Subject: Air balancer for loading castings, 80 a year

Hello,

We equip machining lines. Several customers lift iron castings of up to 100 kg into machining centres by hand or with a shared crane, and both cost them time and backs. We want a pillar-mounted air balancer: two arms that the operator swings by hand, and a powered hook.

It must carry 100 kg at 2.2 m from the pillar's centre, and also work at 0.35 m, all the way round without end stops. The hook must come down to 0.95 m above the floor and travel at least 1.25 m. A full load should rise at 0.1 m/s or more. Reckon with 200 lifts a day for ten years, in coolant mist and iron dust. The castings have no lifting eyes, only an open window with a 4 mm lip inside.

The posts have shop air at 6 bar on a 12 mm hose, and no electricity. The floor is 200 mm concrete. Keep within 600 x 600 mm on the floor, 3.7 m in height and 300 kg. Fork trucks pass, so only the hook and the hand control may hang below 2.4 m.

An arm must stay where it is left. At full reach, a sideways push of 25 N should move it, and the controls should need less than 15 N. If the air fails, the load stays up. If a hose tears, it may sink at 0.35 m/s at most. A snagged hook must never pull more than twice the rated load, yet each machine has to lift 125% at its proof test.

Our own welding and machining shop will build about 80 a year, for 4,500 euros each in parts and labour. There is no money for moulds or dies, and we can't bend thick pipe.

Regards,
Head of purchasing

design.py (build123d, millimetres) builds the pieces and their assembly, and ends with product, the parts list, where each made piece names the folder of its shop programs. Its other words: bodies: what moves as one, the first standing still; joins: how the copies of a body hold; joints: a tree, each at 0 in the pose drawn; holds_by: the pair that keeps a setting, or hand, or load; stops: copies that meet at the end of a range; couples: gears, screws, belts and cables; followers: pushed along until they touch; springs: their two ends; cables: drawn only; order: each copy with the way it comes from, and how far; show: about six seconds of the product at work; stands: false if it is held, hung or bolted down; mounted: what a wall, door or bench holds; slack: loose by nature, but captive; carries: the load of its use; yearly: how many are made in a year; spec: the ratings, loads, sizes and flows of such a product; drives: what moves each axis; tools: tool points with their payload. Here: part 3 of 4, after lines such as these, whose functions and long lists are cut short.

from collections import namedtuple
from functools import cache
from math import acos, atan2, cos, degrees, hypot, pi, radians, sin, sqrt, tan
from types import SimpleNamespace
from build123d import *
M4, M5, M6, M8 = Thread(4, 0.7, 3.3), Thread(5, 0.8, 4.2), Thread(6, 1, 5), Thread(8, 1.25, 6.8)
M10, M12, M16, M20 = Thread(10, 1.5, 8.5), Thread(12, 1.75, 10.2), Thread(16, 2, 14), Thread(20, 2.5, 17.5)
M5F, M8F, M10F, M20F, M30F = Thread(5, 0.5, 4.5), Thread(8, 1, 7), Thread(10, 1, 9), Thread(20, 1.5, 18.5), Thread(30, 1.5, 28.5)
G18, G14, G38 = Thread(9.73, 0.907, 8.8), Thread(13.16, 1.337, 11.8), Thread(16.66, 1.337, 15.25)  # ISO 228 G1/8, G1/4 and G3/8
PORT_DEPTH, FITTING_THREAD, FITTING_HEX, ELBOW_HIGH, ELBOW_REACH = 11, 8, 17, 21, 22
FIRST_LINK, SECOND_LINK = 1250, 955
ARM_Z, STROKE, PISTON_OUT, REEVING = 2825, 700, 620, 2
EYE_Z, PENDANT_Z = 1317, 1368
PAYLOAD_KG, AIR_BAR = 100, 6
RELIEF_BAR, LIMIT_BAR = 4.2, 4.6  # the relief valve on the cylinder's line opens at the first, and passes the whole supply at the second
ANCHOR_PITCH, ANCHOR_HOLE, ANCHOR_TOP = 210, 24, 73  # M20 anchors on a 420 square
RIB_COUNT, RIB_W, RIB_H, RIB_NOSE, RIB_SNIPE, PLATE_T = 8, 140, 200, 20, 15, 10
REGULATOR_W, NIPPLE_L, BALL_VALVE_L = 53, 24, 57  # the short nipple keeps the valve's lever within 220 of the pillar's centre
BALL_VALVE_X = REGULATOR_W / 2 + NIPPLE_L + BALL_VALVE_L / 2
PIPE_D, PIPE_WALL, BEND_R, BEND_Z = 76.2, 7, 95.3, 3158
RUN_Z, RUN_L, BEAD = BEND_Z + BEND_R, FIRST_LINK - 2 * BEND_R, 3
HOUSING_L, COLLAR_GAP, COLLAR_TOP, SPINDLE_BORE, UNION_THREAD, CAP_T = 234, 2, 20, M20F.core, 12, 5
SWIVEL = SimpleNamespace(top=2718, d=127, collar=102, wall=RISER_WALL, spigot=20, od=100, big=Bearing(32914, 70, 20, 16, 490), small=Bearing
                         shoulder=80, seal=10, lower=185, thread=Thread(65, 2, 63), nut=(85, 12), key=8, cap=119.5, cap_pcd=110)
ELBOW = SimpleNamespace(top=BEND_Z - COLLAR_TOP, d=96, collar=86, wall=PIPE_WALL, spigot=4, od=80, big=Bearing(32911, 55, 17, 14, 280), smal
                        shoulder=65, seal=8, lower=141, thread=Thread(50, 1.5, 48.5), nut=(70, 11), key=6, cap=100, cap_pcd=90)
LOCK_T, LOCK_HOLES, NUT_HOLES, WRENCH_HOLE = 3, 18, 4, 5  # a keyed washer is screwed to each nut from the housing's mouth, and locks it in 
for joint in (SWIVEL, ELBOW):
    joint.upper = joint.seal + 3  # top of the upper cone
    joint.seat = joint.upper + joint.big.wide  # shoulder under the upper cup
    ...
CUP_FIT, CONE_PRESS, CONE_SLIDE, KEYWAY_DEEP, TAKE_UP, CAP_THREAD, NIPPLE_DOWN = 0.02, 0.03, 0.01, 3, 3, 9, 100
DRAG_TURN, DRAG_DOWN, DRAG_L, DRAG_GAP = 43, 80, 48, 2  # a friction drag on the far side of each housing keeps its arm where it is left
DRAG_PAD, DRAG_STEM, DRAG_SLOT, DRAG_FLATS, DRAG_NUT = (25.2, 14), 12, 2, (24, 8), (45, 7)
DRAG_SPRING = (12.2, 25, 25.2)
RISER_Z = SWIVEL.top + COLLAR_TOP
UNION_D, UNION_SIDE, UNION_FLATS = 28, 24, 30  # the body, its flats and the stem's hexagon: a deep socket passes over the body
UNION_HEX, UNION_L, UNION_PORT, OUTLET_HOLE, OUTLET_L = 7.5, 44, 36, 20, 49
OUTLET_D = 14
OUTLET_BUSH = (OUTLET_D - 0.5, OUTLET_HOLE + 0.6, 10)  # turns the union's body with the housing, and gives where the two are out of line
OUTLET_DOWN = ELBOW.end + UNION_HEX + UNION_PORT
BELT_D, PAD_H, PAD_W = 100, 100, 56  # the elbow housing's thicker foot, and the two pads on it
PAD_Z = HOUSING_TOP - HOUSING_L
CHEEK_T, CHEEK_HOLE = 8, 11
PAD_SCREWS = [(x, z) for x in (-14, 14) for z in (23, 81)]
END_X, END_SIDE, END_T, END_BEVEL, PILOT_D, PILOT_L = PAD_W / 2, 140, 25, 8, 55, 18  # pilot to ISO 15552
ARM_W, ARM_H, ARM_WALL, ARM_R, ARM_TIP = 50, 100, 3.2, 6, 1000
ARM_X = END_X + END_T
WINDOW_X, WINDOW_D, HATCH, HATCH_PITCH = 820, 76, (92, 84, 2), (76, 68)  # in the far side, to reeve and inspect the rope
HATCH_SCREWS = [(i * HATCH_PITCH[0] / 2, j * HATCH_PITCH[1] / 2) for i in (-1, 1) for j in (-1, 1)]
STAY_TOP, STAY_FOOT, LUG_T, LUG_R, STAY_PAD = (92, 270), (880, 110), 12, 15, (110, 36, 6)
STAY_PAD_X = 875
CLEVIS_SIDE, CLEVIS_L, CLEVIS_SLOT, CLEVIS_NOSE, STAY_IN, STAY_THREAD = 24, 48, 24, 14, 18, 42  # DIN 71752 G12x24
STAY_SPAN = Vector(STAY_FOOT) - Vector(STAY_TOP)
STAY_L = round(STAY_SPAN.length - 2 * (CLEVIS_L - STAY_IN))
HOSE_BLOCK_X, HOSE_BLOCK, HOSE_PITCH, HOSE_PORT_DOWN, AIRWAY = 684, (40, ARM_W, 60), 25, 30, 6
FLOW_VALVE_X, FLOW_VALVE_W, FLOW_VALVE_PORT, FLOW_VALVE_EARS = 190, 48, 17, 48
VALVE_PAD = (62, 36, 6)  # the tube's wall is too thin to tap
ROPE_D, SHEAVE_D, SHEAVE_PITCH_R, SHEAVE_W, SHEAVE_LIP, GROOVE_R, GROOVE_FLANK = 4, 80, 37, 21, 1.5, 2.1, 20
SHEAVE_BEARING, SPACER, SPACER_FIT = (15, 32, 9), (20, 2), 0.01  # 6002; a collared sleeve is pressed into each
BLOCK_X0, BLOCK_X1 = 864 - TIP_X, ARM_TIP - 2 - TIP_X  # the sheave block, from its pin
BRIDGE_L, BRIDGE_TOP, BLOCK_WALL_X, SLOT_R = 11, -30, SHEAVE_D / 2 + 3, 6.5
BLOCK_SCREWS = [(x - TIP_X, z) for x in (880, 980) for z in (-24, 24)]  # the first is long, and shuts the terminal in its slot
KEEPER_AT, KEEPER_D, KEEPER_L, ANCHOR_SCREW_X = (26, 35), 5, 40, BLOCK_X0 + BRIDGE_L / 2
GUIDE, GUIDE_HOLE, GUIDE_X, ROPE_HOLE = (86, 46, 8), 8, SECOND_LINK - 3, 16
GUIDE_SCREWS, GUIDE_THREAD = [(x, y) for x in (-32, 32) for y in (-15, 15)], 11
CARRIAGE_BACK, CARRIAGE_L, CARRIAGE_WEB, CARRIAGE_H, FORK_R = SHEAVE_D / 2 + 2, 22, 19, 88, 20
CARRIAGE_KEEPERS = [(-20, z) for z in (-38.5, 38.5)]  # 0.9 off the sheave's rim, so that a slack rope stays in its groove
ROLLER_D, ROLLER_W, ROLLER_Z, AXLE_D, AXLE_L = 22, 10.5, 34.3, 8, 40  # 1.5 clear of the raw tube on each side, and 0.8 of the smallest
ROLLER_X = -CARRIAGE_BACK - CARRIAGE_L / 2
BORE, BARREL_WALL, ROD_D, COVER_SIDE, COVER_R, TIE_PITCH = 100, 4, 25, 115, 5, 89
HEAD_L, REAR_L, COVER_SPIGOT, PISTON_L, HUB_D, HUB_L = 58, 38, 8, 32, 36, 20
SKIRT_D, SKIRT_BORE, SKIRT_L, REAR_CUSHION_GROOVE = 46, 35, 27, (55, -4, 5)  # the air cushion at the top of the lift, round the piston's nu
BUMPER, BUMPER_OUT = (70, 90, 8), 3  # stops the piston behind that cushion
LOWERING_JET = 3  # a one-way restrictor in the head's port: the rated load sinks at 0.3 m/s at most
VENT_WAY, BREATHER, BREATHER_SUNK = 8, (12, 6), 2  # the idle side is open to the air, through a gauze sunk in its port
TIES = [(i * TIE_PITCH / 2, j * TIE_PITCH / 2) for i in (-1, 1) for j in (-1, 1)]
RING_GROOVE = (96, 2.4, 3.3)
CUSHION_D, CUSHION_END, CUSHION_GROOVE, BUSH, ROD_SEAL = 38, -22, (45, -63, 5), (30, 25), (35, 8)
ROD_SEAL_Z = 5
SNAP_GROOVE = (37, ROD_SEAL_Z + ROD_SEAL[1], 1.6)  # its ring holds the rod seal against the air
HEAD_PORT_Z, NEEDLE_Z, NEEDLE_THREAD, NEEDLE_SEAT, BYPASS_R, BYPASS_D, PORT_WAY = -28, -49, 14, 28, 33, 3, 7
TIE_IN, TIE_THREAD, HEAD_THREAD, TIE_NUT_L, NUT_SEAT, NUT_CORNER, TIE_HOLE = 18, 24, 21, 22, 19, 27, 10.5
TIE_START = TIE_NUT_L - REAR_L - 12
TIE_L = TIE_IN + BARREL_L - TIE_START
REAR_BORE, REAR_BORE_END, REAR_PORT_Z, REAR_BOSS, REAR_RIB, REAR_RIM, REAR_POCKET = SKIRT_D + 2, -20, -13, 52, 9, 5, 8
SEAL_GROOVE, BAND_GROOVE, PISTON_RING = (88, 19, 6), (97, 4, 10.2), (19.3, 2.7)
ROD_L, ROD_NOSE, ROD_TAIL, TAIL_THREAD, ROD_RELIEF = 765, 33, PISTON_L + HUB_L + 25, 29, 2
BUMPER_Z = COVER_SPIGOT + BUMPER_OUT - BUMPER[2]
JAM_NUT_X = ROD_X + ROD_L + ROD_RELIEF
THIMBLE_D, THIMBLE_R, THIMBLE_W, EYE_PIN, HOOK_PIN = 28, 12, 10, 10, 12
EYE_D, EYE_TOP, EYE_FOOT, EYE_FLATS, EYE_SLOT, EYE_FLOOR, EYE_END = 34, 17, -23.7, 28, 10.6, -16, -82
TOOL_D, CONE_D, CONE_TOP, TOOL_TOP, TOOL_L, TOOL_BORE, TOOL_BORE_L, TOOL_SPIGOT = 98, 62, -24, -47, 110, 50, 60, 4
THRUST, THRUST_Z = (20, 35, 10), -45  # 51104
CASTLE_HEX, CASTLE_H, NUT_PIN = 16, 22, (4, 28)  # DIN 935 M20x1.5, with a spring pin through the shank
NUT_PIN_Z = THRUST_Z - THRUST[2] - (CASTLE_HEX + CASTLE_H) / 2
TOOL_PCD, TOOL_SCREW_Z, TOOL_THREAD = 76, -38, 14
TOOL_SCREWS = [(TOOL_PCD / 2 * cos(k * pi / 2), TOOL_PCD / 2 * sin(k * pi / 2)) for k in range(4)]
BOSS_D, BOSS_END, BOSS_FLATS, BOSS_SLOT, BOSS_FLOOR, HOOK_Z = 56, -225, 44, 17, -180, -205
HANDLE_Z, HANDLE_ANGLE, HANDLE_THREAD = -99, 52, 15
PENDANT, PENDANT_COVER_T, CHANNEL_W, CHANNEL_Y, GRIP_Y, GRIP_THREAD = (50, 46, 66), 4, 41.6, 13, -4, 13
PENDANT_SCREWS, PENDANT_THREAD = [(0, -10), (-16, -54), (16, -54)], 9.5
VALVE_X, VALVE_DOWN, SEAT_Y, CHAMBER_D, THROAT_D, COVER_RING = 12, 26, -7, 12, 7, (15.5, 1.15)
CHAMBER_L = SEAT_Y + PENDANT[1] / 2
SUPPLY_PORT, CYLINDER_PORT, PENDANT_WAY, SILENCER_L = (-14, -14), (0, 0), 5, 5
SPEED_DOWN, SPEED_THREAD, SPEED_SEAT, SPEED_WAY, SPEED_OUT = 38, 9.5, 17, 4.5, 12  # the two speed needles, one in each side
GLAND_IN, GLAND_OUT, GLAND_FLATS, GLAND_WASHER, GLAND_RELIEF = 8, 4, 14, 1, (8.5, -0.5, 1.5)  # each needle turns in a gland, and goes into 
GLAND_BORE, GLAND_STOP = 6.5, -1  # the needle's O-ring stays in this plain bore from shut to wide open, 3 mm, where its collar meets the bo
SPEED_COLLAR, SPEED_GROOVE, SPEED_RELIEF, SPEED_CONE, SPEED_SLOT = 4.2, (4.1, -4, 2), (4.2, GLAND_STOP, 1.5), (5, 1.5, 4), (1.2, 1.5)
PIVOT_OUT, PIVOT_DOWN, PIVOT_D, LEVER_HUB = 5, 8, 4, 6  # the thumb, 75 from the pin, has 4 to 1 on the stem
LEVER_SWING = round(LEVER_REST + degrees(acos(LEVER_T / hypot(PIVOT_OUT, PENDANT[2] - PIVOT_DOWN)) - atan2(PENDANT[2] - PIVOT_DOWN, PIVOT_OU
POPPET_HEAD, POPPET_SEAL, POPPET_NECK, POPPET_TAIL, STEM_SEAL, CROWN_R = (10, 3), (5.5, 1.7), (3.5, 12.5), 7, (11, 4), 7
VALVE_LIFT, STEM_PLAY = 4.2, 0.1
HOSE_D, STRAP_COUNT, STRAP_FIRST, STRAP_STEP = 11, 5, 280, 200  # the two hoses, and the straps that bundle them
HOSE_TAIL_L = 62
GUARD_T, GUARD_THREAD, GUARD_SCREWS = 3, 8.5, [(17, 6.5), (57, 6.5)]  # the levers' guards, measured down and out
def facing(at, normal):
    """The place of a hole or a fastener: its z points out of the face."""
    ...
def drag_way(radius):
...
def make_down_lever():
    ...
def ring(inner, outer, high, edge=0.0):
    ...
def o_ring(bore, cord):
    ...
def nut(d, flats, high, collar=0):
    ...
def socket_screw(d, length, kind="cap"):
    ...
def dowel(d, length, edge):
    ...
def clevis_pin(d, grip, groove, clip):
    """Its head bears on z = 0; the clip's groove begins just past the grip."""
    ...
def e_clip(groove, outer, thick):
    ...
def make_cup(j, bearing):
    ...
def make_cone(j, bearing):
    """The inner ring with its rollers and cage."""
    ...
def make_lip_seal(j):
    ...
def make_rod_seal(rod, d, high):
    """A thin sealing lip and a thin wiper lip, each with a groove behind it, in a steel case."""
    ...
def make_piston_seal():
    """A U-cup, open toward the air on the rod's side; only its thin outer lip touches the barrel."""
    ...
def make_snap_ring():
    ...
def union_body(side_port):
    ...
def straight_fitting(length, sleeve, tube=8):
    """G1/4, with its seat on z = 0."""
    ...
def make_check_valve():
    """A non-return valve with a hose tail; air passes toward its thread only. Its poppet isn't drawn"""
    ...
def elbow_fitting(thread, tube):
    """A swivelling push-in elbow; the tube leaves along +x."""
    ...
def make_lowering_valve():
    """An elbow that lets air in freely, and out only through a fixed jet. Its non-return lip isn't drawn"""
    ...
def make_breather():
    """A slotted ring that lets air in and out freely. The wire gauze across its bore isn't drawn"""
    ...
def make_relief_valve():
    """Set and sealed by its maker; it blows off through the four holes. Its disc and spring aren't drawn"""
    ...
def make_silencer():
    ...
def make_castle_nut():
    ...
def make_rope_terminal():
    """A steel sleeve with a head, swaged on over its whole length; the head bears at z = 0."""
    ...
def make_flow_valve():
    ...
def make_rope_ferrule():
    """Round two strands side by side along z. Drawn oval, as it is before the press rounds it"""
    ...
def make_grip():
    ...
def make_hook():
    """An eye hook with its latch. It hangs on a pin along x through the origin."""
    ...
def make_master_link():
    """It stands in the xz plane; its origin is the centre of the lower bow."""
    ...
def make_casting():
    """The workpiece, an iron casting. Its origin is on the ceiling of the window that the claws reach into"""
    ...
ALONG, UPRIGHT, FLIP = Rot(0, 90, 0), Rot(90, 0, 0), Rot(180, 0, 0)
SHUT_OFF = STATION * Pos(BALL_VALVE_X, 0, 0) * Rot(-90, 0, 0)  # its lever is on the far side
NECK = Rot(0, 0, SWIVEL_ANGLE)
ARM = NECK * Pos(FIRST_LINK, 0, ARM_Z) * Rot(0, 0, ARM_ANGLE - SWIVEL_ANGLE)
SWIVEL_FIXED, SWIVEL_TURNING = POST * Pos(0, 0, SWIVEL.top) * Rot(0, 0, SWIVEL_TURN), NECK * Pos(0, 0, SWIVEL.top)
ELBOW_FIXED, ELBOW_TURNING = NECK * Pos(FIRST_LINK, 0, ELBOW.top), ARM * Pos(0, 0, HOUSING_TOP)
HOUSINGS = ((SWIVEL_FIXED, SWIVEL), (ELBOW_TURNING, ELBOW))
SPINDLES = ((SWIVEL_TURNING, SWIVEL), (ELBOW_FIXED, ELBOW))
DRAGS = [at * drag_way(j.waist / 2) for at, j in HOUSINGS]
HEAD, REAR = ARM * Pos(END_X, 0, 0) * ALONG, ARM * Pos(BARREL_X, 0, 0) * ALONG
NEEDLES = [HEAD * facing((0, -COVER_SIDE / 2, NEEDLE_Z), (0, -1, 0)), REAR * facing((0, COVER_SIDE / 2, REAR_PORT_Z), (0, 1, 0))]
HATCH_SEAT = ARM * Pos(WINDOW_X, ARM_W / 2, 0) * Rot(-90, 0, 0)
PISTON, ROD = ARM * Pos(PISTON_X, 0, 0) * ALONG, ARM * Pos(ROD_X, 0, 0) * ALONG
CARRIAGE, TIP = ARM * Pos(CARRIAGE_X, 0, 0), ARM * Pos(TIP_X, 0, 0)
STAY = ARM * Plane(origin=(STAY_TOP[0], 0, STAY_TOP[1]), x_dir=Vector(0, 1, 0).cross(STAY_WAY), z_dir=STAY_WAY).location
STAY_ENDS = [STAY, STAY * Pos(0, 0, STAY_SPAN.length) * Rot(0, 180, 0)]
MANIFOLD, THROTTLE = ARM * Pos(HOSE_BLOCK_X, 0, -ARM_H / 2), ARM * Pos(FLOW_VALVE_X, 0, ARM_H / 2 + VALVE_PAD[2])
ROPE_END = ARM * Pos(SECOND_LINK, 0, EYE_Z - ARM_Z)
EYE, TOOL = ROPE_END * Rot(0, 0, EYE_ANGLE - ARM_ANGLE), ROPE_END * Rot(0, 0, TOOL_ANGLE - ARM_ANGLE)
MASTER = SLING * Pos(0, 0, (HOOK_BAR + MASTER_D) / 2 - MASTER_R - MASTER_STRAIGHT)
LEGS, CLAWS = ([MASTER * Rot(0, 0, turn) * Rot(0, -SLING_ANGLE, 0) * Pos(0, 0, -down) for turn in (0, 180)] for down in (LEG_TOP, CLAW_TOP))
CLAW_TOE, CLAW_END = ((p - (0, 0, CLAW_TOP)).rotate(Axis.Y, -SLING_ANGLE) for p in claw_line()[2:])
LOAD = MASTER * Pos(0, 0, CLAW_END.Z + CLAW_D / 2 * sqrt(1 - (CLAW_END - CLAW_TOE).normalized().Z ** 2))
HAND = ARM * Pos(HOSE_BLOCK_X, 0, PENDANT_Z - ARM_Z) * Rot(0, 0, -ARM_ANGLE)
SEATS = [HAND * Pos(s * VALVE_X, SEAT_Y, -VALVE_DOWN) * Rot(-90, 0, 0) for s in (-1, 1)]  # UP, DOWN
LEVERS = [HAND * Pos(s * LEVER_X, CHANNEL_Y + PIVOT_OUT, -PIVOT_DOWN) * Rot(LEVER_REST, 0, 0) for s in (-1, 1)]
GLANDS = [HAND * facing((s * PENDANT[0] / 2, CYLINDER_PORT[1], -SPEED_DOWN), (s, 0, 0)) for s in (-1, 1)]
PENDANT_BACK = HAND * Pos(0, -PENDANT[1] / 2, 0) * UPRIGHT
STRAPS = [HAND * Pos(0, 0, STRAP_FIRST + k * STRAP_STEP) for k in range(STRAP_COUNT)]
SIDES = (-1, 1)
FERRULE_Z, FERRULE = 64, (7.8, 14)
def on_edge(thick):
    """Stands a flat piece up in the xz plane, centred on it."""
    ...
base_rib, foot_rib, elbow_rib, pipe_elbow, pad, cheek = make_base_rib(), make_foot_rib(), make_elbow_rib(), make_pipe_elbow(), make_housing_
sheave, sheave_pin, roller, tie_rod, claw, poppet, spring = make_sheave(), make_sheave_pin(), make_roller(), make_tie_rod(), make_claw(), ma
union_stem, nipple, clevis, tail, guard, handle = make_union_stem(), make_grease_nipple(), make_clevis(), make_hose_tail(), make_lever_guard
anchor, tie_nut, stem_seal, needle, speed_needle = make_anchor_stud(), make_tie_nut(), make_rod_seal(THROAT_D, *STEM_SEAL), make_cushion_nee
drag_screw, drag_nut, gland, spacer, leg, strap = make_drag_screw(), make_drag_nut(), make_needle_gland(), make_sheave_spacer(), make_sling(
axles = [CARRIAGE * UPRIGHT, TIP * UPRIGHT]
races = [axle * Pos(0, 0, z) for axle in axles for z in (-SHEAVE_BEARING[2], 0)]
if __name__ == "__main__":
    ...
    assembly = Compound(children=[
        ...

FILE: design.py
        SWIVEL_FIXED * Pos(0, 0, -HOUSING_L) * FLIP * make_swivel_cap(),  # Swivel cap-1
        *[at * Pos(x, y, -HOUSING_L - CAP_T) * FLIP * socket_screw(4, 12, "button") for at, j in HOUSINGS for x, y in j.cap_screws],  # Cap screw
        *[at * Pos(j.d / 2, 0, -NIPPLE_DOWN) * ALONG * nipple for at, j in HOUSINGS],  # Grease nipple
        *[at * Pos(0, s * j.lock_r, -j.lock) * FLIP * socket_screw(4, 12) for at, j in SPINDLES for s in SIDES],  # Lock screw
        DRAGS[0] * make_swivel_drag_pad(),  # Swivel drag pad-1
        DRAGS[1] * make_drag_pad(),  # Drag pad-1
        *[at * Pos(0, 0, DRAG_PAD[1]) * ring(*DRAG_SPRING) for at in DRAGS],  # Drag spring
        *[at * Pos(0, 0, DRAG_GAP) * drag_screw for at in DRAGS],  # Drag screw
        *[at * drag_way(j.d / 2) * drag_nut for at, j in HOUSINGS],  # Drag nut

        NECK * Pos(0, 0, RISER_Z) * make_riser(),  # Riser-1
        *[NECK * Pos(x, 0, BEND_Z) * Rot(0, 0, turn) * pipe_elbow for x, turn in ((0, 0), (FIRST_LINK, 180))],  # Pipe elbow
        NECK * Pos(BEND_R, 0, RUN_Z) * ALONG * make_top_run(),  # Top run-1
        NECK * Pos(0, 0, RISER_Z) * on_edge(PLATE_T) * make_gusset(),  # Gusset-1
        *[NECK * Rot(0, 0, turn) * Pos(PIPE_D / 2, 0, RISER_Z) * on_edge(PLATE_T) * foot_rib for turn in (90, 180, 270)],  # Foot rib

        *[ELBOW_FIXED * Rot(0, 0, turn) * Pos(PIPE_D / 2, 0, COLLAR_TOP) * on_edge(PLATE_T) * elbow_rib for turn in (90, 270)],  # Elbow rib
        ELBOW_FIXED * make_elbow_spindle(),  # Elbow spindle-1
        ELBOW_TURNING * Pos(0, 0, -ELBOW.seat) * make_cup(ELBOW, ELBOW.big),  # Elbow upper cup-1
        ELBOW_TURNING * Pos(0, 0, -ELBOW.lower) * FLIP * make_cup(ELBOW, ELBOW.small),  # Elbow lower cup-1
        ELBOW_FIXED * Pos(0, 0, -ELBOW.seat) * make_cone(ELBOW, ELBOW.big),  # Elbow upper cone-1
        ELBOW_FIXED * Pos(0, 0, -ELBOW.lower) * FLIP * make_cone(ELBOW, ELBOW.small),  # Elbow lower cone-1
        ELBOW_TURNING * Pos(0, 0, -1 - ELBOW.seal) * make_lip_seal(ELBOW),  # Elbow seal-1
        ELBOW_FIXED * Pos(0, 0, -ELBOW.lock) * make_elbow_tab_washer(),  # Elbow tab washer-1
        ELBOW_FIXED * Pos(0, 0, LOCK_T - ELBOW.lock) * make_elbow_nut(),  # Elbow nut-1
        ELBOW_FIXED * Pos(0, 0, -ELBOW.end) * union_stem,  # Elbow union stem-1
        ELBOW_TURNING * Pos(0, 0, -ELBOW.end) * union_body(True),  # Elbow union body-1
        ELBOW_TURNING * Pos(UNION_SIDE / 2, 0, -OUTLET_DOWN) * ALONG * straight_fitting(OUTLET_L, OUTLET_D),  # Union outlet-1
        ELBOW_TURNING * Pos(BELT_D / 2 - OUTLET_BUSH[2] - 1, 0, -OUTLET_DOWN) * ALONG * ring(*OUTLET_BUSH, 0.8),  # Outlet bush-1
        ELBOW_TURNING * make_elbow_housing(),  # Elbow housing-1
        ELBOW_TURNING * Pos(0, 0, -HOUSING_L) * FLIP * make_elbow_cap(),  # Elbow cap-1
        *[ARM * Pos(0, 0, PAD_Z) * Rot(0, 0, turn) * pad for turn in (180, 0)],  # Housing pad
        ARM * Pos(STAY_TOP[0], 0, STAY_TOP[1]) * on_edge(LUG_T) * make_upper_lug(),  # Upper lug-1

        *[ARM * Pos(0, s * (END_SIDE - CHEEK_T) / 2, 0) * on_edge(CHEEK_T) * cheek for s in SIDES],  # Cheek
        *[ARM * facing((x, s * END_SIDE / 2, PAD_Z + z), (0, s, 0)) * socket_screw(10, 20) for s in SIDES for x, z in PAD_SCREWS],  # Cheek screw
        HEAD * make_end_plate(),  # End plate-1
        ARM * Pos(ARM_X, 0, 0) * make_arm_tube(),  # Arm tube-1
        HATCH_SEAT * make_hatch(),  # Hatch-1
        *[HATCH_SEAT * Pos(x, y, HATCH[2]) * socket_screw(4, 5, "button") for x, y in HATCH_SCREWS],  # Hatch screw
        ARM * Pos(STAY_PAD_X, 0, ARM_H / 2) * make_stay_pad(),  # Stay pad-1
        ARM * Pos(STAY_FOOT[0], 0, STAY_FOOT[1]) * on_edge(LUG_T) * make_stay_lug(),  # Stay lug-1
        STAY * Pos(0, 0, (STAY_SPAN.length - STAY_L) / 2) * make_stay_rod(),  # Stay rod-1
        STAY_ENDS[0] * clevis,  # Upper clevis-1
        STAY_ENDS[1] * clevis,  # Lower clevis-1
        STAY_ENDS[0] * Pos(0, 0, CLEVIS_L) * nut(12, 18, 10.8),  # Upper stay nut-1
        STAY_ENDS[1] * Pos(0, 0, CLEVIS_L) * nut(12, 18, 10.8),  # Lower stay nut-1
        *[end * UPRIGHT * Pos(0, 0, CLEVIS_SIDE / 2) * clevis_pin(12, CLEVIS_SIDE, 10, 1.2) for end in STAY_ENDS],  # Stay pin
        *[end * UPRIGHT * Pos(0, 0, -CLEVIS_SIDE / 2 - 1.425) * e_clip(10, 20, 1.2) for end in STAY_ENDS],  # Stay clip
        MANIFOLD * make_hose_block(),  # Hose block-1
        MANIFOLD * Pos(HOSE_BLOCK[0] / 2, HOSE_PITCH / 2, -HOSE_PORT_DOWN) * ALONG * make_relief_valve(),  # Relief valve-1
        *[MANIFOLD * facing((-HOSE_BLOCK[0] / 2, s * HOSE_PITCH / 2, -HOSE_PORT_DOWN), (-1, 0, 0)) * straight_fitting(18, 14) for s in SIDES],  # Tube fitting
        *[MANIFOLD * Pos(0, s * HOSE_PITCH / 2, -HOSE_BLOCK[2]) * FLIP * tail for s in SIDES],  # Hose tail
        ARM * Pos(FLOW_VALVE_X, 0, ARM_H / 2) * make_valve_pad(),  # Valve pad-1
        THROTTLE * make_flow_valve(),  # Flow valve-1
        *[THROTTLE * Pos(s * FLOW_VALVE_EARS / 2, 0, 5) * socket_screw(4, 10) for s in SIDES],  # Valve screw
        THROTTLE * Pos(0, -FLOW_VALVE_W / 2, FLOW_VALVE_PORT) * UPRIGHT * Rot(0, 0, 180) * elbow_fitting(G14, 8),  # Tube elbow-1
        THROTTLE * Pos(0, FLOW_VALVE_W / 2, FLOW_VALVE_PORT) * Rot(-90, 0, 0) * Rot(0, 0, 90) * elbow_fitting(G14, 8),  # Brass elbow-1

        TIP * make_sheave_block(),  # Sheave block-1
        TIP * Pos(BLOCK_SCREWS[0][0], -ARM_W / 2, BLOCK_SCREWS[0][1]) * UPRIGHT * socket_screw(8, 35, "button"),  # Terminal screw-1
        *[TIP * facing((x, -ARM_W / 2, z), (0, -1, 0)) * socket_screw(8, 12, "button") for x, z in BLOCK_SCREWS[1:]],  # Tip screw
        TIP * Pos(ANCHOR_SCREW_X, 0, -ARM_H / 2) * FLIP * ring(5.3, 10, 1),  # Bridge washer-1
        TIP * Pos(ANCHOR_SCREW_X, 0, -ARM_H / 2 - 1) * FLIP * socket_screw(5, 10),  # Bridge screw-1
        *[at * Pos(x, KEEPER_L / 2, z) * UPRIGHT * dowel(KEEPER_D, KEEPER_L, 0.5) for at, (x, z) in ((TIP, KEEPER_AT), *[(CARRIAGE, spot) for spot in CARRIAGE_KEEPERS])],  # Rope keeper
        TIP * Pos(BLOCK_X0 + BRIDGE_L, 0, -SHEAVE_PITCH_R) * ALONG * make_rope_terminal(),  # Rope terminal-1
        ARM * Pos(GUIDE_X, 0, -ARM_H / 2) * FLIP * make_rope_guide(),  # Rope guide-1
        *[ARM * Pos(GUIDE_X + x, y, -ARM_H / 2 - GUIDE[2]) * FLIP * socket_screw(4, 20, "countersunk") for x, y in GUIDE_SCREWS],  # Guide screw
        *[axle * sheave for axle in axles],  # Sheave
        *[axle * sheave_pin for axle in axles],  # Sheave pin
        *[race * ring(15, 20.84, 9) for race in races],  # Sheave inner ring
        *[race * ring(20.9, 32, 9, 0.3) for race in races],  # Sheave outer ring
        *[axle * side * Pos(0, 0, SHEAVE_BEARING[2]) * spacer for axle in axles for side in (FLIP, Location())],  # Sheave spacer
        CARRIAGE * make_carriage(),  # Carriage-1
        *[CARRIAGE * Pos(ROLLER_X, AXLE_L / 2, s * ROLLER_Z) * UPRIGHT * dowel(AXLE_D, AXLE_L, 0.8) for s in SIDES],  # Roller axle
        *[CARRIAGE * facing((ROLLER_X, s * (CARRIAGE_WEB / 2 + 0.2), k * ROLLER_Z), (0, s, 0)) * roller for s in SIDES for k in SIDES],  # Roller
        ARM * Pos(JAM_NUT_X, 0, 0) * ALONG * nut(20, 30, 10),  # Rod nut-1

        HEAD * make_cylinder_head(),  # Cylinder head-1
        *[HEAD * Pos(x, y, END_T) * socket_screw(10, 40) for x, y in TIES],  # Cylinder screw
        HEAD * Pos(0, 0, CUSHION_END) * ring(ROD_D, *BUSH, 0.5),  # Rod bush-1
        HEAD * Pos(0, 0, ROD_SEAL_Z) * make_rod_seal(ROD_D, *ROD_SEAL),  # Rod seal-1
        HEAD * Pos(0, 0, SNAP_GROOVE[1] + 0.05) * make_snap_ring(),  # Snap ring-1
        HEAD * Pos(0, 0, CUSHION_GROOVE[1] + 0.25) * ring(HUB_D - 0.4, CUSHION_GROOVE[0] + 1.2, CUSHION_GROOVE[2] - 0.5, 1.2),  # Cushion seal-1
        REAR * Pos(0, 0, REAR_CUSHION_GROOVE[1] + 0.25) * ring(SKIRT_D - 0.4, REAR_CUSHION_GROOVE[0] + 1.2, REAR_CUSHION_GROOVE[2] - 0.5, 1.2),  # Rear cushion seal-1
        *[at * needle for at in NEEDLES],  # Cushion needle
        *[at * nut(8, 13, 4) for at in NEEDLES],  # Needle nut
        HEAD * Pos(COVER_SIDE / 2, 0, HEAD_PORT_Z) * ALONG * Rot(0, 0, 180) * make_lowering_valve(),  # Lowering valve-1
        *[at * Pos(0, 0, RING_GROOVE[1] + RING_GROOVE[2] / 2) * o_ring(95.5, 2.5) for at in (HEAD * Pos(0, 0, -HEAD_L) * FLIP, REAR)],  # Barrel O-ring
        REAR * make_barrel(),  # Barrel-1
        REAR * make_rear_cap(),  # Rear cap-1
        REAR * Pos(0, 0, BUMPER_Z) * ring(*BUMPER, 0.8),  # Bumper-1
        REAR * Pos(COVER_SIDE / 2 - BREATHER_SUNK, 0, REAR_PORT_Z) * ALONG * make_breather(),  # Breather-1
        *[REAR * Pos(x, y, TIE_START) * tie_rod for x, y in TIES],  # Tie rod
        *[REAR * Pos(x, y, TIE_NUT_L - REAR_L) * FLIP * tie_nut for x, y in TIES],  # Tie nut
        PISTON * make_piston(),  # Piston-1
        PISTON * Pos(0, 0, SEAL_GROOVE[1] + 0.25) * make_piston_seal(),  # Piston seal-1
        PISTON * Pos(0, 0, BAND_GROOVE[1] + 0.1) * ring(BAND_GROOVE[0], BORE - 0.08, BAND_GROOVE[2] - 0.2),  # Wear band-1
        ROD * Pos(0, 0, -PISTON_RING[1] / 2) * o_ring(15.6, 2),  # Piston O-ring-1
        PISTON * FLIP * ring(17, 30, 3),  # Piston washer-1
        PISTON * FLIP * Pos(0, 0, 3) * nut(16, 24, 14.8, 4.8),  # Piston nut-1
        ROD * make_piston_rod(),  # Piston rod-1

        EYE * UPRIGHT * make_thimble(),  # Thimble-1
        EYE * Pos(0, 0, FERRULE_Z) * make_rope_ferrule(),  # Rope ferrule-1
        EYE * make_swivel_eye(),  # Swivel eye-1
        EYE * UPRIGHT * Pos(0, 0, EYE_FLATS / 2) * clevis_pin(EYE_PIN, EYE_FLATS, 8, 1),  # Eye pin-1
        EYE * UPRIGHT * Pos(0, 0, -EYE_FLATS / 2 - 1.225) * e_clip(8, 16, 1),  # Eye clip-1
        TOOL * Pos(0, 0, THRUST_Z - THRUST[2] / 2 + 0.02) * ring(THRUST[0] + 1, THRUST[1], THRUST[2] / 2 - 0.02, 0.4),  # Thrust housing ring-1
        EYE * Pos(0, 0, THRUST_Z - THRUST[2]) * ring(THRUST[0], THRUST[1] - 0.4, THRUST[2] / 2, 0.4),  # Thrust shaft ring-1
        EYE * Pos(0, 0, THRUST_Z - THRUST[2]) * FLIP * make_castle_nut(),  # Eye nut-1
        EYE * Pos(0, NUT_PIN[1] / 2, NUT_PIN_Z) * UPRIGHT * dowel(*NUT_PIN, 0.4),  # Nut pin-1
        TOOL * make_tool_cap(),  # Tool cap-1
        TOOL * make_tool_body(),  # Tool body-1
        *[TOOL * Pos(x, y, TOOL_SCREW_Z) * socket_screw(6, 20) for x, y in TOOL_SCREWS],  # Tool screw
        *[TOOL * facing(way * TOOL_D / 2 + (0, 0, HANDLE_Z), way) * handle for way in handle_ways()],  # Handle
        TOOL * Pos(BOSS_FLATS / 2, 0, HOOK_Z) * ALONG * clevis_pin(HOOK_PIN, BOSS_FLATS, 10, 1.2),  # Hook pin-1
        TOOL * Pos(-BOSS_FLATS / 2 - 1.425, 0, HOOK_Z) * ALONG * e_clip(10, 20, 1.2),  # Hook clip-1
        TOOL * Pos(0, 0, HOOK_Z) * make_hook(),  # Hook-1
        MASTER * make_master_link(),  # Master link-1
        *[at * leg for at in LEGS],  # Sling
        *[at * claw for at in CLAWS],  # Claw
        LOAD * make_casting(),  # Casting-1

        HAND * make_pendant_block(),  # Pendant block-1
        PENDANT_BACK * make_pendant_cover(),  # Pendant cover-1
        *[PENDANT_BACK * Pos(x, z, PENDANT_COVER_T) * socket_screw(4, 12, "countersunk") for x, z in PENDANT_SCREWS],  # Pendant screw
        HAND * Pos(*CYLINDER_PORT) * tail,  # Hose tail-3
        HAND * Pos(*SUPPLY_PORT) * make_check_valve(),  # Check valve-1
        *[at * strap for at in STRAPS],  # Hose strap
        HAND * Pos(0, GRIP_Y, -PENDANT[2]) * FLIP * make_grip(),  # Grip-1
        *[HAND * Pos(s * VALVE_X, CYLINDER_PORT[1], -PENDANT[2]) * FLIP * socket_screw(5, 5, "set") for s in SIDES],  # Link plug
        *[at * gland for at in GLANDS],  # Needle gland
        *[at * ring(10.2, 13.9, GLAND_WASHER) for at in GLANDS],  # Gland washer
        *[at * speed_needle for at in GLANDS],  # Speed needle
        *[at * Pos(0, 0, SPEED_GROOVE[1] + SPEED_GROOVE[2] / 2) * o_ring(4, 1.5) for at in GLANDS],  # Needle O-ring
        *[at * Pos(0, 0, GLAND_OUT) * nut(5, 8, 2.5) for at in GLANDS],  # Speed nut
        HAND * Pos(PENDANT[0] / 2, SUPPLY_PORT[1], -VALVE_DOWN) * ALONG * make_silencer(),  # Silencer-1
        *[seat * poppet for seat in SEATS],  # Poppet
        *[seat * Pos(0, 0, 1 - POPPET_SEAL[1]) * o_ring(5.5, 2) for seat in SEATS],  # Seat O-ring
        *[seat * Pos(0, 0, CHANNEL_Y - SEAT_Y - STEM_SEAL[1]) * stem_seal for seat in SEATS],  # Stem seal
        *[seat * Pos(0, 0, -CHAMBER_L) * spring for seat in SEATS],  # Poppet spring
        *[seat * Pos(0, 0, COVER_RING[1] / 2 - CHAMBER_L) * o_ring(12.5, 1.5) for seat in SEATS],  # Cover O-ring
        LEVERS[0] * make_up_lever(),  # Up lever-1
        LEVERS[1] * make_down_lever(),  # Down lever-1
        HAND * Pos(-PENDANT[0] / 2, CHANNEL_Y + PIVOT_OUT, -PIVOT_DOWN) * ALONG * dowel(PIVOT_D, PENDANT[0], 0.4),  # Lever pin-1
        *[HAND * Pos(x, 0, 0) * ALONG * guard for x in (-PENDANT[0] / 2 - GUARD_T, PENDANT[0] / 2)],  # Lever guard
        *[HAND * facing((s * (PENDANT[0] / 2 + GUARD_T), y, -down), (s, 0, 0)) * socket_screw(4, 10, "button") for s in SIDES for down, y in GUARD_SCREWS],  # Guard screw
    ])


# ================================================================ the product
def point(frame, x=0, y=0, z=0):
    return [round(v, 3) for v in (frame * Pos(x, y, z)).position]


def heading(frame, x, y, z):
    return [round(v, 6) for v in ((frame * Pos(x, y, z)).position - frame.position).normalized()]


def copies(name, last, first=1):
    return [f"{name}-{k}" for k in range(first, last + 1)]


def once(*names):
    return [f"{name}-1" for name in names]


def thread(kind, male, start, end, **more):
    return {"male": male, "d": kind.d, "pitch": kind.pitch, "from": list(start), "to": list(end), **more}


def spigot_thread(kind, length=FITTING_THREAD):
    return [thread(kind, True, (0, 0, 0), (0, 0, -length))]


def made(name, material, finish, **more):
    return {name: {"folder": name.lower().replace(" ", "_"), "material": material, "finish": finish, **more}}


def bought(name, text, finish=None, material=None, grams=None, **more):
    given = {"bought": text, "finish": finish, "material": material, "grams": grams, **more}
    return {name: {key: value for key, value in given.items() if value is not None}}


def put(names, frame=None, way=(0, 0, 1), travel=60, **more):
    step = {"put": [names] if isinstance(names, str) else names, **more}
    return {**step, "from": heading(frame, *way), "travel": travel} if frame else step


def led_in(name, frame, *moves):
    """Straight moves in that frame, from the piece's place outward."""
    return {"put": [name], "path": [[round(v, 3) for v in (frame * Pos(*move)).position - frame.position] for move in moves]}


def stretched(name):
    return {"put": [name], "in_place": "opened"}


def group(name, *steps):
    return {"group": name, "steps": list(steps)}


def through(body, frame, *marks):
    """Points of a hose or rope, each (x, y, z, dx, dy, dz) in that frame."""
    return [[body, point(frame, *mark[:3]), heading(frame, *mark[3:])] for mark in marks]


YELLOW, BLACK, ZINC, BLUE = "#e6a400 paint", "blackened steel", "zinc steel", "#2a6fc9 plastic"
S235, S355, C45, ALUMINIUM, ACETAL = "mild steel S235", "structural steel S355", "steel C45", "aluminium 6061-T6", "acetal (POM)"
BEARING_STEEL, NBR, BRASS = "bearing steel 100Cr6", "rubber NBR", "brass C360"
TWO_LEGS = "two-leg wire rope sling 5 mm with master link, 0.3 t"
UP, DOWN, OUT, BACK, LEFT, RIGHT = (0, 0, 1), (0, 0, -1), (1, 0, 0), (-1, 0, 0), (0, 1, 0), (0, -1, 0)
ROPE_OUT = ARM_Z - ARM_H / 2 - GUIDE[2]
TAIL_END = -ARM_H / 2 - HOSE_BLOCK[2] - HOSE_TAIL_L
TUBE_IN = (HOSE_BLOCK_X - HOSE_BLOCK[0] / 2 - 10, -ARM_H / 2 - HOSE_PORT_DOWN)
VALVE_ELBOW = (FLOW_VALVE_W / 2 + ELBOW_HIGH, ARM_H / 2 + VALVE_PAD[2] + FLOW_VALVE_PORT)
INLET_X = BALL_VALVE_X + BALL_VALVE_L / 2 + ELBOW_HIGH
TAIL_X = -ROPE_D - 0.2
RING_AREA = pi / 4 * (BORE ** 2 - ROD_D ** 2)
CLAW_OUT = (CLAW_TOE.X - CLAW_END.X, 0, CLAW_TOE.Z - CLAW_END.Z)
CONTROLS = list(zip((1, 2), ("up", "down"), once("Up lever", "Down lever"), SEATS, LEVERS))


def swing_pieces(name, j, seal_grams):
    union = f"rotary air union M20x1.5, 10 bar, {'straight' if j is SWIVEL else 'elbow'} type"
    outlet = {} if j is SWIVEL else {"threads": [thread(G14, False, (UNION_SIDE / 2, 0, -UNION_HEX - UNION_PORT), (UNION_SIDE / 2 - FITTING_THREAD - 2, 0, -UNION_HEX - UNION_PORT))]}
    return {**made(f"{name} housing", S355, YELLOW, threads=[thread(M30F, False, point(drag_way(j.d / 2)), point(drag_way(j.od / 2 - 5)))]),
            **made(f"{name} cap", S235, YELLOW), **made(f"{name} spindle", S355, YELLOW),
            **{key: piece for end, b in (("upper", j.big), ("lower", j.small)) for part, share in (("cup", 0.3), ("cone", 0.7))
               for key, piece in bought(f"{name} {end} {part}", f"tapered roller bearing {b.code} ({b.bore} x {j.od} x {b.wide})", "steel", BEARING_STEEL, round(share * b.grams)).items()},
            **bought(f"{name} seal", f"radial lip seal {j.shoulder} x {j.od} x {j.seal} NBR", "black rubber", NBR, seal_grams),
            **made(f"{name} tab washer", S235, BLACK), **made(f"{name} nut", C45, BLACK, threads=[thread(j.thread, False, (0, 0, 0), (0, 0, j.nut[1]))]),
            **bought(f"{name} union stem", union, "steel", "stainless steel 304", 70, threads=[thread(M20F, True, (0, 0, 0), (0, 0, UNION_THREAD))]),
            **bought(f"{name} union body", union, "aluminium", ALUMINIUM, 60, **outlet)}


def swing_joins(name):
    return [*[[f"{name} {part}-1", f"{name} housing-1", "press"] for part in ("upper cup", "lower cup", "seal")], [f"{name} upper cone-1", f"{name} spindle-1", "press"]]


def swing_steps(name, k, pad):
    """With the housing on its spindle: the lower bearing, its nut and lock and the union, all from below, and the drag from the side."""
    drag = DRAGS[k - 1]
    return [put(once(f"{name} lower cup", f"{name} lower cone"), NECK, DOWN, 110), put(f"{name} nut-1", NECK, DOWN, 90), put(f"{name} tab washer-1", NECK, DOWN, 90),
            put(copies("Lock screw", 2 * k, 2 * k - 1), NECK, DOWN, 90), put(once(f"{name} union stem", f"{name} union body"), NECK, DOWN, 90),
            group(f"drag {k}", put(f"Drag screw-{k}"), put(f"Drag spring-{k}", drag, DOWN), put(pad, drag, DOWN)), put(f"@drag {k}", drag), put(f"Drag nut-{k}", drag)]


def sheave_group(k):
    return group(f"sheave {k}", put(f"Sheave-{k}"), *[put([f"Sheave inner ring-{n}", f"Sheave outer ring-{n}"], ARM, RIGHT, 40) for n in (2 * k - 1, 2 * k)],
                 put(f"Sheave spacer-{2 * k - 1}", ARM, LEFT, 20), put(f"Sheave spacer-{2 * k}", ARM, RIGHT, 20))


def hoist(travel):
    """The piston's travel, and the turns that the rope gives the two idle sheaves."""
    turn = -travel / SHEAVE_PITCH_R * 180 / pi
    return {"piston": travel, "moving sheave": turn, "tip sheave": REEVING * turn}


def needle_steps(k):
    at = GLANDS[k - 1]
    return [group(f"needle {k}", put(f"Speed needle-{k}"), stretched(f"Needle O-ring-{k}"), put(f"Needle gland-{k}", at, UP, 30), put(f"Gland washer-{k}", at, DOWN, 30)),
            put(f"@needle {k}", at, UP, 30), put(f"Speed nut-{k}", at, UP, 20)]


def poppet_steps(k):
    return [group(f"poppet {k}", put(f"Poppet-{k}"), stretched(f"Seat O-ring-{k}")), put(f"Stem seal-{k}", SEATS[k - 1], UP, 20),
            *[put(name, SEATS[k - 1], DOWN, 60) for name in (f"@poppet {k}", f"Poppet spring-{k}", f"Cover O-ring-{k}")]]


product = {
    "name": "Pillar-mounted pneumatic balancer, 100 kg",
    "yearly": 80,
    "pieces": {
        **{name: piece for plain in ("Base plate", "Base rib", "Pillar", "Pillar flange", "Regulator plate", "Swivel flange", "Housing pad", "Upper lug", "Arm tube", "Stay pad", "Stay lug",
                                     "Hose block", "Valve pad", "Hatch", "Tool cap", "Tool body") for name, piece in made(plain, S235, YELLOW).items()},
        **{name: piece for loaded in ("Riser", "Top run", "Gusset", "Foot rib", "Elbow rib", "Cheek", "End plate") for name, piece in made(loaded, S355, YELLOW).items()},
        **swing_pieces("Swivel", SWIVEL, 50),
        **swing_pieces("Elbow", ELBOW, 28),
        **made("Drag screw", C45, ZINC, threads=[thread(M30F, True, (0, 0, 0), (0, 0, DRAG_L))]),
        **made("Drag pad", "phosphor bronze", "bronze"), **made("Swivel drag pad", "phosphor bronze", "bronze"),
        **made("Stay rod", C45, ZINC), **made("Sheave block", S235, YELLOW), **made("Rope guide", ACETAL, "black plastic"),
        **made("Sheave", C45, ZINC), **made("Sheave pin", C45, BLACK), **made("Sheave spacer", C45, BLACK), **made("Roller", ACETAL, "white plastic"),
        **made("Carriage", C45, BLACK, threads=[thread(M20F, False, (-CARRIAGE_BACK - CARRIAGE_L, 0, 0), (-CARRIAGE_BACK, 0, 0))]),
        **made("Cylinder head", ALUMINIUM, "black paint", threads=[thread(M10, False, (x, y, -HEAD_L), (x, y, HEAD_THREAD - HEAD_L)) for x, y in TIES]),
        **made("Rear cap", ALUMINIUM, "black paint"), **made("Barrel", "aluminium 6063-T6", "aluminium"), **made("Piston", ALUMINIUM, "aluminium"),
        **made("Tie rod", C45, ZINC, threads=[thread(M10, True, (0, 0, z), (0, 0, z + TIE_THREAD)) for z in (0, TIE_L - TIE_THREAD)]),

        **made("Piston rod", C45, "chrome", threads=[thread(M20F, True, (0, 0, ROD_L + ROD_RELIEF), (0, 0, ROD_L + ROD_NOSE))]),
        **made("Thimble", C45, ZINC), **made("Swivel eye", C45, YELLOW), **made("Claw", "alloy steel 42CrMo4", ZINC),
        **made("Pendant block", ALUMINIUM, "aluminium",
               threads=[thread(M10F, False, *[(s * (PENDANT[0] / 2 - deep), CYLINDER_PORT[1], -SPEED_DOWN) for deep in (0, SPEED_THREAD)]) for s in SIDES]),
        **{name: piece for light in ("Pendant cover", "Up lever", "Down lever", "Lever guard") for name, piece in made(light, ALUMINIUM, "aluminium").items()},
        **made("Poppet", "stainless steel 303", "stainless steel"), **made("Poppet spring", "spring steel", "steel"),
        **made("Speed needle", BRASS, "brass", threads=[thread(M5F, True, (0, 0, SPEED_OUT), (0, 0, GLAND_STOP + SPEED_RELIEF[2]))]),
        **made("Needle gland", BRASS, "brass", threads=[thread(M10F, True, (0, 0, GLAND_RELIEF[1]), (0, 0, -GLAND_IN)), thread(M5F, False, (0, 0, GLAND_OUT), (0, 0, GLAND_STOP))]),

        **bought("Anchor stud", "bonded anchor M20, 125 deep", ZINC, C45, 118, threads=[thread(M20, True, (0, 0, 0), (0, 0, ANCHOR_TOP))]), **bought("Anchor washer", "ISO7089 M20", ZINC), **bought("Anchor nut", "ISO4032 M20", ZINC),
        **bought("Flange bolt", "ISO4017 M12x35", BLACK), **bought("Flange washer", "ISO7089 M12", ZINC),
        **bought("Regulator screw", "ISO4762 M6x12", BLACK), **bought("Cap screw", "ISO7380 M4x12", BLACK), **bought("Cheek screw", "ISO4762 M10x20", BLACK),
        **bought("Valve screw", "ISO4762 M4x10", BLACK), **bought("Tip screw", "ISO7380 M8x12", BLACK), **bought("Terminal screw", "ISO7380 M8x35", BLACK),
        **bought("Bridge screw", "ISO4762 M5x10", BLACK), **bought("Bridge washer", "ISO7089 M5", BLACK), **bought("Lock screw", "ISO4762 M4x12", BLACK),
        **bought("Guide screw", "ISO10642 M4x20", BLACK), **bought("Cylinder screw", "ISO4762 M10x40", BLACK), **bought("Tool screw", "ISO4762 M6x20", ZINC),
        **bought("Hatch screw", "ISO7380 M4x5", BLACK), **bought("Guard screw", "ISO7380 M4x10", BLACK), **bought("Pendant screw", "ISO10642 M4x12", BLACK),
        **bought("Link plug", "ISO4026 M5x5", BLACK), **bought("Rope keeper", "ISO2338 5x40"), **bought("Roller axle", "ISO2338 8x40"),
        **bought("Nut pin", "spring pin ISO 8752 4 x 28", BLACK, "spring steel", 2), **bought("Lever pin", "ISO2338 4x50"),
        **bought("Eye nut", "castle nut DIN 935 M20x1.5", ZINC, C45, 70, threads=[thread(M20F, False, (0, 0, 0), (0, 0, CASTLE_H))]),
        **bought("Drag spring", "stack of sixteen disc springs DIN 2093 A 25 x 12.2 x 1.5", BLACK, "spring steel", 70),
        **bought("Drag nut", "lock nut KM6 M30x1.5 DIN 981", ZINC, C45, 43, threads=[thread(M30F, False, (0, 0, 0), (0, 0, DRAG_NUT[1]))]),
        **bought("Upper stay nut", "ISO4032 M12", ZINC), **bought("Rod nut", "ISO4035 M20x1.5", ZINC), **bought("Speed nut", "ISO4035 M5x0.5", ZINC),
        **bought("Lower stay nut", "hexagon nut M12 left-hand", ZINC, C45, 15, threads=[thread(M12, False, (0, 0, 0), (0, 0, 10.8), left=True)]),
        **bought("Needle nut", "ISO4035 M8x1", ZINC), **bought("Tie nut", "cylinder sleeve nut M10 x 22 with hexagon socket", ZINC, C45, 24, threads=[thread(M10, False, (0, 0, 0), (0, 0, TIE_IN - 3))]),
        **bought("Piston nut", "ISO7040 M16", ZINC), **bought("Piston washer", "ISO7089 M16", ZINC),
        **bought("Stay clip", "DIN6799 10"), **bought("Hook clip", "DIN6799 10"), **bought("Eye clip", "DIN6799 8"),
        **bought("Barrel O-ring", "ORING 95.5x2.5"), **bought("Piston O-ring", "ORING 15.6x2"), **bought("Seat O-ring", "ORING 5.5x2"), **bought("Cover O-ring", "ORING 12.5x1.5"),
        **bought("Sheave inner ring", "BEARING 6002"), **bought("Sheave outer ring", "BEARING 6002"),
        **bought("Thrust housing ring", "thrust ball bearing 51104 (20 x 35 x 10)", "steel", BEARING_STEEL, 18),
        **bought("Thrust shaft ring", "thrust ball bearing 51104 (20 x 35 x 10)", "steel", BEARING_STEEL, 20),
        **bought("Pipe elbow", "butt-weld pipe elbow 90 deg long radius 65A Sch80 JIS B2311", YELLOW, S235, 1800),
        **bought("Grease nipple", "grease nipple M8x1 DIN 71412", ZINC, C45, 5, threads=spigot_thread(M8F, 6)),
        **bought("Grease plug", "hexagon socket pipe plug 1/4 DIN 906", YELLOW, C45, 7, threads=spigot_thread(G14)),
        **bought("Upper clevis", "clevis DIN 71752 G12x24", ZINC, C45, 120, threads=[thread(M12, False, (0, 0, CLEVIS_L), (0, 0, CLEVIS_SLOT))]),
        **bought("Lower clevis", "clevis DIN 71752 G12x24 left-hand", ZINC, C45, 120, threads=[thread(M12, False, (0, 0, CLEVIS_L), (0, 0, CLEVIS_SLOT), left=True)]),
        **bought("Stay pin", "grooved clevis pin 12 x 24", ZINC, C45, 30), **bought("Hook pin", "grooved clevis pin 12 x 44", ZINC, C45, 48), **bought("Eye pin", "grooved clevis pin 10 x 28", ZINC, C45, 24),
        **bought("Rod bush", "sintered bronze bush 25 x 30 x 25", "bronze", "sintered bronze", 37),
        **bought("Rod seal", "low-friction steel-cased rod seal with wiper 25 x 35 x 8 NBR, greased", "black rubber", NBR, 8),
        **bought("Snap ring", "flat snap ring SB35 for a 35 bore", BLACK, "spring steel", 2, flexible=True),
        **bought("Bumper", "rubber bumper ring 70 x 90 x 8, NBR 90 Shore A", "black rubber", NBR, 25),
        **bought("Stem seal", "low-friction steel-cased rod seal with wiper 7 x 11 x 4 NBR, greased", "black rubber", NBR, 0.5),
        **bought("Cushion seal", "pneumatic cushion seal 36 x 45 x 4.5 NBR", "black rubber", NBR, 3),
        **bought("Rear cushion seal", "pneumatic cushion seal 46 x 55 x 4.5 NBR", "black rubber", NBR, 4),
        **bought("Piston seal", "low-friction pneumatic U-cup 100 x 88 x 5.5 NBR, greased, breakaway under 0.08 bar", "black rubber", NBR, 8),
        **bought("Wear band", "split PTFE guide band 100 x 97 x 10", "brown plastic", "PTFE", 10, flexible=True),  # drawn without its split
        **bought("Cushion needle", "throttle needle cartridge M8x1 with seal", BLACK, C45, 13, threads=[thread(M8F, True, (0, 0, 15), (0, 0, -10.5))]),
        **bought("Needle O-ring", "ORING 4x1.5"), **bought("Gland washer", "aluminium sealing washer DIN 7603 A 10 x 14 x 1", "aluminium", "aluminium 1050-H14", 0.2),
        **bought("Silencer", "flat sintered bronze silencer G1/8", "bronze", "sintered bronze", 5, threads=spigot_thread(G18, SILENCER_L)),
        **bought("Breather", "flush breather plug G3/8 with wire gauze", BLACK, "stainless steel 304", 5, threads=spigot_thread(G38, BREATHER[1])),
        **bought("Relief valve", f"pressure relief valve G1/4, set and sealed at {RELIEF_BAR} bar", "brass", BRASS, 55, threads=spigot_thread(G14)),
        **bought("Filter regulator", f"filter regulator G3/8 with gauge and back-flow, knob locked at {AIR_BAR} bar", "grey paint", "aluminium A380", 480,
                 threads=[thread(G38, False, (s * REGULATOR_W / 2, 0, 0), (s * (REGULATOR_W / 2 - PORT_DEPTH), 0, 0)) for s in SIDES]),
        **bought("Long nipple", "brass long nipple G3/8 x 40", "brass", BRASS, 65, threads=[*spigot_thread(G38), thread(G38, True, (0, 0, NIPPLE_L), (0, 0, NIPPLE_L + FITTING_THREAD))]),
        **bought("Shut-off valve", "venting ball valve G3/8 with lever", "brass", BRASS, 150,
                 threads=[thread(G38, False, (s * BALL_VALVE_L / 2, 0, 0), (s * (BALL_VALVE_L / 2 - PORT_DEPTH), 0, 0)) for s in SIDES]),
        **bought("Shut-off lever", "venting ball valve G3/8 with lever", "#c0281e paint", S235, 35),
        **bought("Inlet elbow", "push-in elbow G3/8 for 12 mm tube", "black plastic", BRASS, 45, threads=spigot_thread(G38)),
        **bought("Outlet elbow", "push-in elbow G3/8 for 10 mm tube", "black plastic", BRASS, 40, threads=spigot_thread(G38)),
        **bought("Check valve", "non-return valve G1/4 with crimped end for 11 mm air hose", "chrome", BRASS, 65, threads=spigot_thread(G14)),
        **bought("Tube elbow", "push-in elbow G1/4 for 8 mm tube", "black plastic", BRASS, 22, threads=spigot_thread(G14)),
        **bought("Lowering valve", f"push-in elbow G1/4 for 8 mm tube with one-way restrictor, {LOWERING_JET} mm", "black plastic", BRASS, 28, threads=spigot_thread(G14)),
        **bought("Brass elbow", "brass push-in elbow G1/4 for 8 mm tube", "brass", BRASS, 35, threads=spigot_thread(G14)),
        **bought("Tube fitting", "push-in fitting G1/4 for 8 mm tube", "brass", BRASS, 18, threads=spigot_thread(G14)),
        **bought("Union outlet", "long push-in fitting G1/4 for 8 mm tube", "brass", BRASS, 70, threads=spigot_thread(G14)),
        **bought("Hose tail", "crimped hose end G1/4 for 11 mm air hose", "chrome", BRASS, 50, threads=spigot_thread(G14)),
        **bought("Hose strap", "cable tie 4.8 mm", "black plastic", "PA6", 1),
        **bought("Flow valve", "flow control valve G1/4 with knob", "aluminium", ALUMINIUM, 190,
                 threads=[thread(G14, False, (0, s * FLOW_VALVE_W / 2, FLOW_VALVE_PORT), (0, s * (FLOW_VALVE_W / 2 - PORT_DEPTH), FLOW_VALVE_PORT)) for s in SIDES]),
        **bought("Grommet", "rubber grommet 20 for 10 mm hose", "black rubber", NBR, 5),
        **bought("Blanking plug", "rubber blanking plug for a 70 hole", "black rubber", NBR, 30),
        **bought("Outlet bush", "rubber push-in bush 14 x 10 for a 20 hole", "black rubber", NBR, 2),
        **bought("Rope terminal", "swaged steel head terminal for 4 mm wire rope, full breaking load", "stainless steel", "stainless steel 316", 8),
        **bought("Rope ferrule", "aluminium ferrule EN 13411-3 for 4 mm wire rope", "aluminium", "aluminium 1050-H14", 2),
        **bought("Handle", "tapered handle 22 x 66 with M8 stud", "black plastic", "bakelite", 30, threads=spigot_thread(M8, 12)),
        **bought("Grip", "cylindrical grip 30 x 136 with M10 stud", "black plastic", "PA6", 110, threads=spigot_thread(M10, 10)),
        **bought("Hook", "forged eye hook with latch, 0.5 t", "#c8641e paint", "alloy steel 42CrMo4", 330),
        **bought("Master link", TWO_LEGS, ZINC, "alloy steel 42CrMo4", 65), **bought("Sling", TWO_LEGS, ZINC, "spring steel", 50),
        **bought("Casting", "iron casting, the workpiece", "#7d1622 paint", "cast iron", 17000, prop=True),
    },
    "bodies": {
        "frame": once("Base plate"),
        "gooseneck": [*once("Swivel spindle", "Swivel upper cone", "Swivel lower cone", "Swivel tab washer", "Swivel nut", "Swivel union stem", "Riser", "Top run", "Gusset",
                            "Elbow spindle", "Elbow upper cone", "Elbow lower cone", "Elbow tab washer", "Elbow nut", "Elbow union stem"),
                      *copies("Pipe elbow", 2), *copies("Foot rib", 3), *copies("Elbow rib", 2), *copies("Lock screw", 4)],
        "arm": [*once("Elbow housing", "Elbow upper cup", "Elbow lower cup", "Elbow seal", "Elbow union body", "Union outlet", "Outlet bush", "Elbow cap", "Upper lug", "End plate", "Arm tube", "Hatch",
                      "Stay pad", "Stay lug", "Stay rod", "Upper clevis", "Lower clevis", "Upper stay nut", "Lower stay nut", "Hose block", "Relief valve", "Valve pad", "Flow valve", "Tube elbow",
                      "Brass elbow", "Lowering valve", "Sheave block", "Bridge screw", "Bridge washer", "Terminal screw", "Rope keeper", "Rope terminal", "Rope guide", "Drag pad",
                      "Cylinder head", "Rod bush", "Rod seal", "Snap ring", "Bumper", "Cushion seal", "Rear cushion seal", "Barrel", "Rear cap", "Breather"),
                *[c for name in ("Housing pad", "Cheek", "Stay pin", "Stay clip", "Tube fitting", "Hose tail", "Valve screw", "Barrel O-ring", "Cushion needle", "Needle nut") for c in copies(name, 2)],
                *[c for name in ("Guide screw", "Hatch screw", "Cylinder screw", "Tie rod", "Tie nut") for c in copies(name, 4)], *copies("Tip screw", 3), *copies("Cheek screw", 8), *copies("Cap screw", 8, 5),
                *[f"{name}-2" for name in ("Grease nipple", "Drag spring", "Drag screw", "Drag nut", "Sheave pin")], *copies("Sheave inner ring", 4, 3), *copies("Sheave spacer", 4, 3)],
        "piston": [*once("Piston", "Piston seal", "Wear band", "Piston O-ring", "Piston washer", "Piston nut", "Piston rod", "Rod nut", "Carriage", "Sheave pin"),
                   *copies("Sheave inner ring", 2), *copies("Sheave spacer", 2), *copies("Roller axle", 2), *copies("Roller", 4), *copies("Rope keeper", 3, 2)],
        "moving sheave": ["Sheave-1", *copies("Sheave outer ring", 2)],
        "tip sheave": ["Sheave-2", *copies("Sheave outer ring", 4, 3)],
        "rope end": once("Swivel eye", "Thimble", "Eye pin", "Eye clip", "Thrust shaft ring", "Eye nut", "Nut pin", "Rope ferrule"),
        "tool": [*once("Tool body", "Tool cap", "Thrust housing ring", "Hook pin", "Hook clip", "Hook", "Master link", "Casting"), *copies("Tool screw", 4),
                 *[c for name in ("Handle", "Sling", "Claw") for c in copies(name, 2)]],
        "pendant": [*once("Pendant block", "Pendant cover", "Grip", "Check valve", "Silencer", "Lever pin"), "Hose tail-3", *copies("Pendant screw", 3), *copies("Hose strap", STRAP_COUNT), *copies("Lever guard", 2), *copies("Guard screw", 4),
                    *[c for name in ("Link plug", "Speed needle", "Needle gland", "Gland washer", "Needle O-ring", "Speed nut", "Poppet spring", "Cover O-ring", "Stem seal") for c in copies(name, 2)]],
        **{f"{name} poppet": [f"Poppet-{k}", f"Seat O-ring-{k}"] for k, name, *_ in CONTROLS},
        **{f"{name} lever": [blade] for _, name, blade, *_ in CONTROLS},
        "shut-off lever": once("Shut-off lever"),
    },
    # All welds are MAG fillets, but for the butt welds at the pipe elbows and the riser's foot, whose toes are ground.
    # The gooseneck is welded in a jig that holds both spindles by their journals, within 0.1 degree. It tilts the elbow's 0.2 degree against the droop; both are drawn plumb, as under load
    "joins": [
        *[[f"{a}-1", f"{b}-1", "weld"] for a, b in (
            ("Pillar", "Base plate"), ("Pillar flange", "Pillar"), ("Regulator plate", "Pillar"), ("Swivel housing", "Swivel flange"), ("Riser", "Swivel spindle"), ("Pipe elbow", "Riser"),
            ("Top run", "Pipe elbow"), ("Gusset", "Riser"), ("Gusset", "Top run"), ("Gusset", "Swivel spindle"), ("Gusset", "Pipe elbow"), ("Upper lug", "Elbow housing"), ("Arm tube", "End plate"),
            ("Stay pad", "Arm tube"), ("Stay lug", "Stay pad"), ("Hose block", "Arm tube"), ("Valve pad", "Arm tube"))],
        *[[other, "Pipe elbow-2", "weld"] for other in ("Top run-1", "Elbow spindle-1", "Gusset-1", *copies("Elbow rib", 2))],
        *[[rib, other, "weld"] for rib in copies("Base rib", RIB_COUNT) for other in once("Pillar", "Base plate")],
        *[[rib, other, "weld"] for rib in copies("Foot rib", 3) for other in once("Riser", "Swivel spindle")],
        *[[rib, "Elbow spindle-1", "weld"] for rib in copies("Elbow rib", 2)],
        *[[pad, "Elbow housing-1", "weld"] for pad in copies("Housing pad", 2)],
        *[[cheek, "End plate-1", "weld"] for cheek in copies("Cheek", 2)],  # on a gauge block that is as wide as the gap between them
        *swing_joins("Swivel"), *swing_joins("Elbow"),
        *[[f"Sheave outer ring-{k}", f"Sheave-{(k + 1) // 2}", "press"] for k in range(1, 5)],
        *[[f"Sheave spacer-{k}", f"Sheave inner ring-{k}", "press"] for k in range(1, 5)],
        ["Sheave pin-1", "Carriage-1", "press"], ["Sheave pin-2", "Sheave block-1", "press"],
        # The carriage's and block's dowels (m6), the spring pin, bush (r7) and cased seals are sold oversize, but drawn at the size of their holes
        ["Rope keeper-1", "Sheave block-1", "press"], ["Nut pin-1", "Swivel eye-1", "press"], ["Lever pin-1", "Pendant block-1", "press"],
        *[[pin, "Carriage-1", "press"] for pin in (*copies("Roller axle", 2), *copies("Rope keeper", 3, 2))], *[[seal, "Pendant block-1", "press"] for seal in copies("Stem seal", 2)],
        ["Rod bush-1", "Cylinder head-1", "press"], ["Rod seal-1", "Cylinder head-1", "press"], ["Thrust housing ring-1", "Tool cap-1", "press"], ["Grommet-1", "Pillar-1", "press"],
        ["Blanking plug-1", "Pillar-1", "press"], ["Outlet bush-1", "Elbow housing-1", "press"], ["Bumper-1", "Rear cap-1", "press"], ["Snap ring-1", "Cylinder head-1", "snap"],
        ["Stay clip-1", "Stay pin-1", "snap"], ["Stay clip-2", "Stay pin-2", "snap"], ["Eye clip-1", "Eye pin-1", "snap"], ["Hook clip-1", "Hook pin-1", "snap"],
        # Tie rods, tool screws, lock screws, needle glands, union stems and link plugs go in with anaerobic thread lock, which also seals the last two; it has no join of its own
        ["Hook-1", "Hook pin-1", "linked"], ["Master link-1", "Hook-1", "linked"],
        *[[f"Sling-{k}", other, "linked"] for k in (1, 2) for other in ("Master link-1", f"Claw-{k}")],
    ],
    "joints": [  # both swing joints carry the air through a rotary union, and so turn without end
        {"name": "swivel", "type": "hinge", "on": "frame", "moves": "gooseneck", "at": point(SWIVEL_FIXED, z=-SWIVEL.seat), "axis": UP, "holds_by": ["Swivel drag pad-1", "Swivel spindle-1"]},
        {"name": "elbow", "type": "hinge", "on": "gooseneck", "moves": "arm", "at": point(ELBOW_FIXED, z=-ELBOW.seat), "axis": UP, "holds_by": ["Drag pad-1", "Elbow spindle-1"]},
        {"name": "piston", "type": "slide", "on": "arm", "moves": "piston", "at": point(PISTON), "axis": heading(ARM, *BACK), "range": [PISTON_OUT - STROKE, PISTON_OUT]},
        {"name": "lift", "type": "cord", "on": "arm", "moves": "rope end", "at": point(ROPE_END, z=ROPE_OUT - EYE_Z), "axis": DOWN, "range": [-REEVING * PISTON_OUT, REEVING * (STROKE - PISTON_OUT)]},
        {"name": "spin", "type": "hinge", "on": "rope end", "moves": "tool", "at": point(TOOL, z=THRUST_Z), "axis": UP, "holds_by": "hand"},
        {"name": "moving sheave", "type": "hinge", "on": "piston", "moves": "moving sheave", "at": point(CARRIAGE), "axis": heading(ARM, *LEFT)},
        {"name": "tip sheave", "type": "hinge", "on": "arm", "moves": "tip sheave", "at": point(TIP), "axis": heading(ARM, *LEFT)},
        # The pendant hangs on its two hoses, which bend any way
        {"name": "pendant", "type": "ball", "on": "arm", "moves": "pendant", "at": point(ARM, HOSE_BLOCK_X, 0, TAIL_END), "axis": UP, "range": [-25, 25], "slack": True},
        *[{"name": name, "type": "hinge", "on": "pendant", "moves": f"{name} lever", "at": point(pivot), "axis": heading(HAND, *BACK), "range": [0, LEVER_SWING], "holds_by": "hand"}
          for _, name, _, _, pivot in CONTROLS],
        *[{"name": f"{name} valve", "type": "slide", "on": "pendant", "moves": f"{name} poppet", "at": point(seat), "axis": heading(seat, *DOWN), "range": [0, VALVE_LIFT]} for _, name, _, seat, _ in CONTROLS],
        {"name": "shut-off", "type": "hinge", "on": "frame", "moves": "shut-off lever", "at": point(SHUT_OFF), "axis": heading(SHUT_OFF, *DOWN), "range": [0, 90], "holds_by": once("Shut-off lever", "Shut-off valve")},
    ],
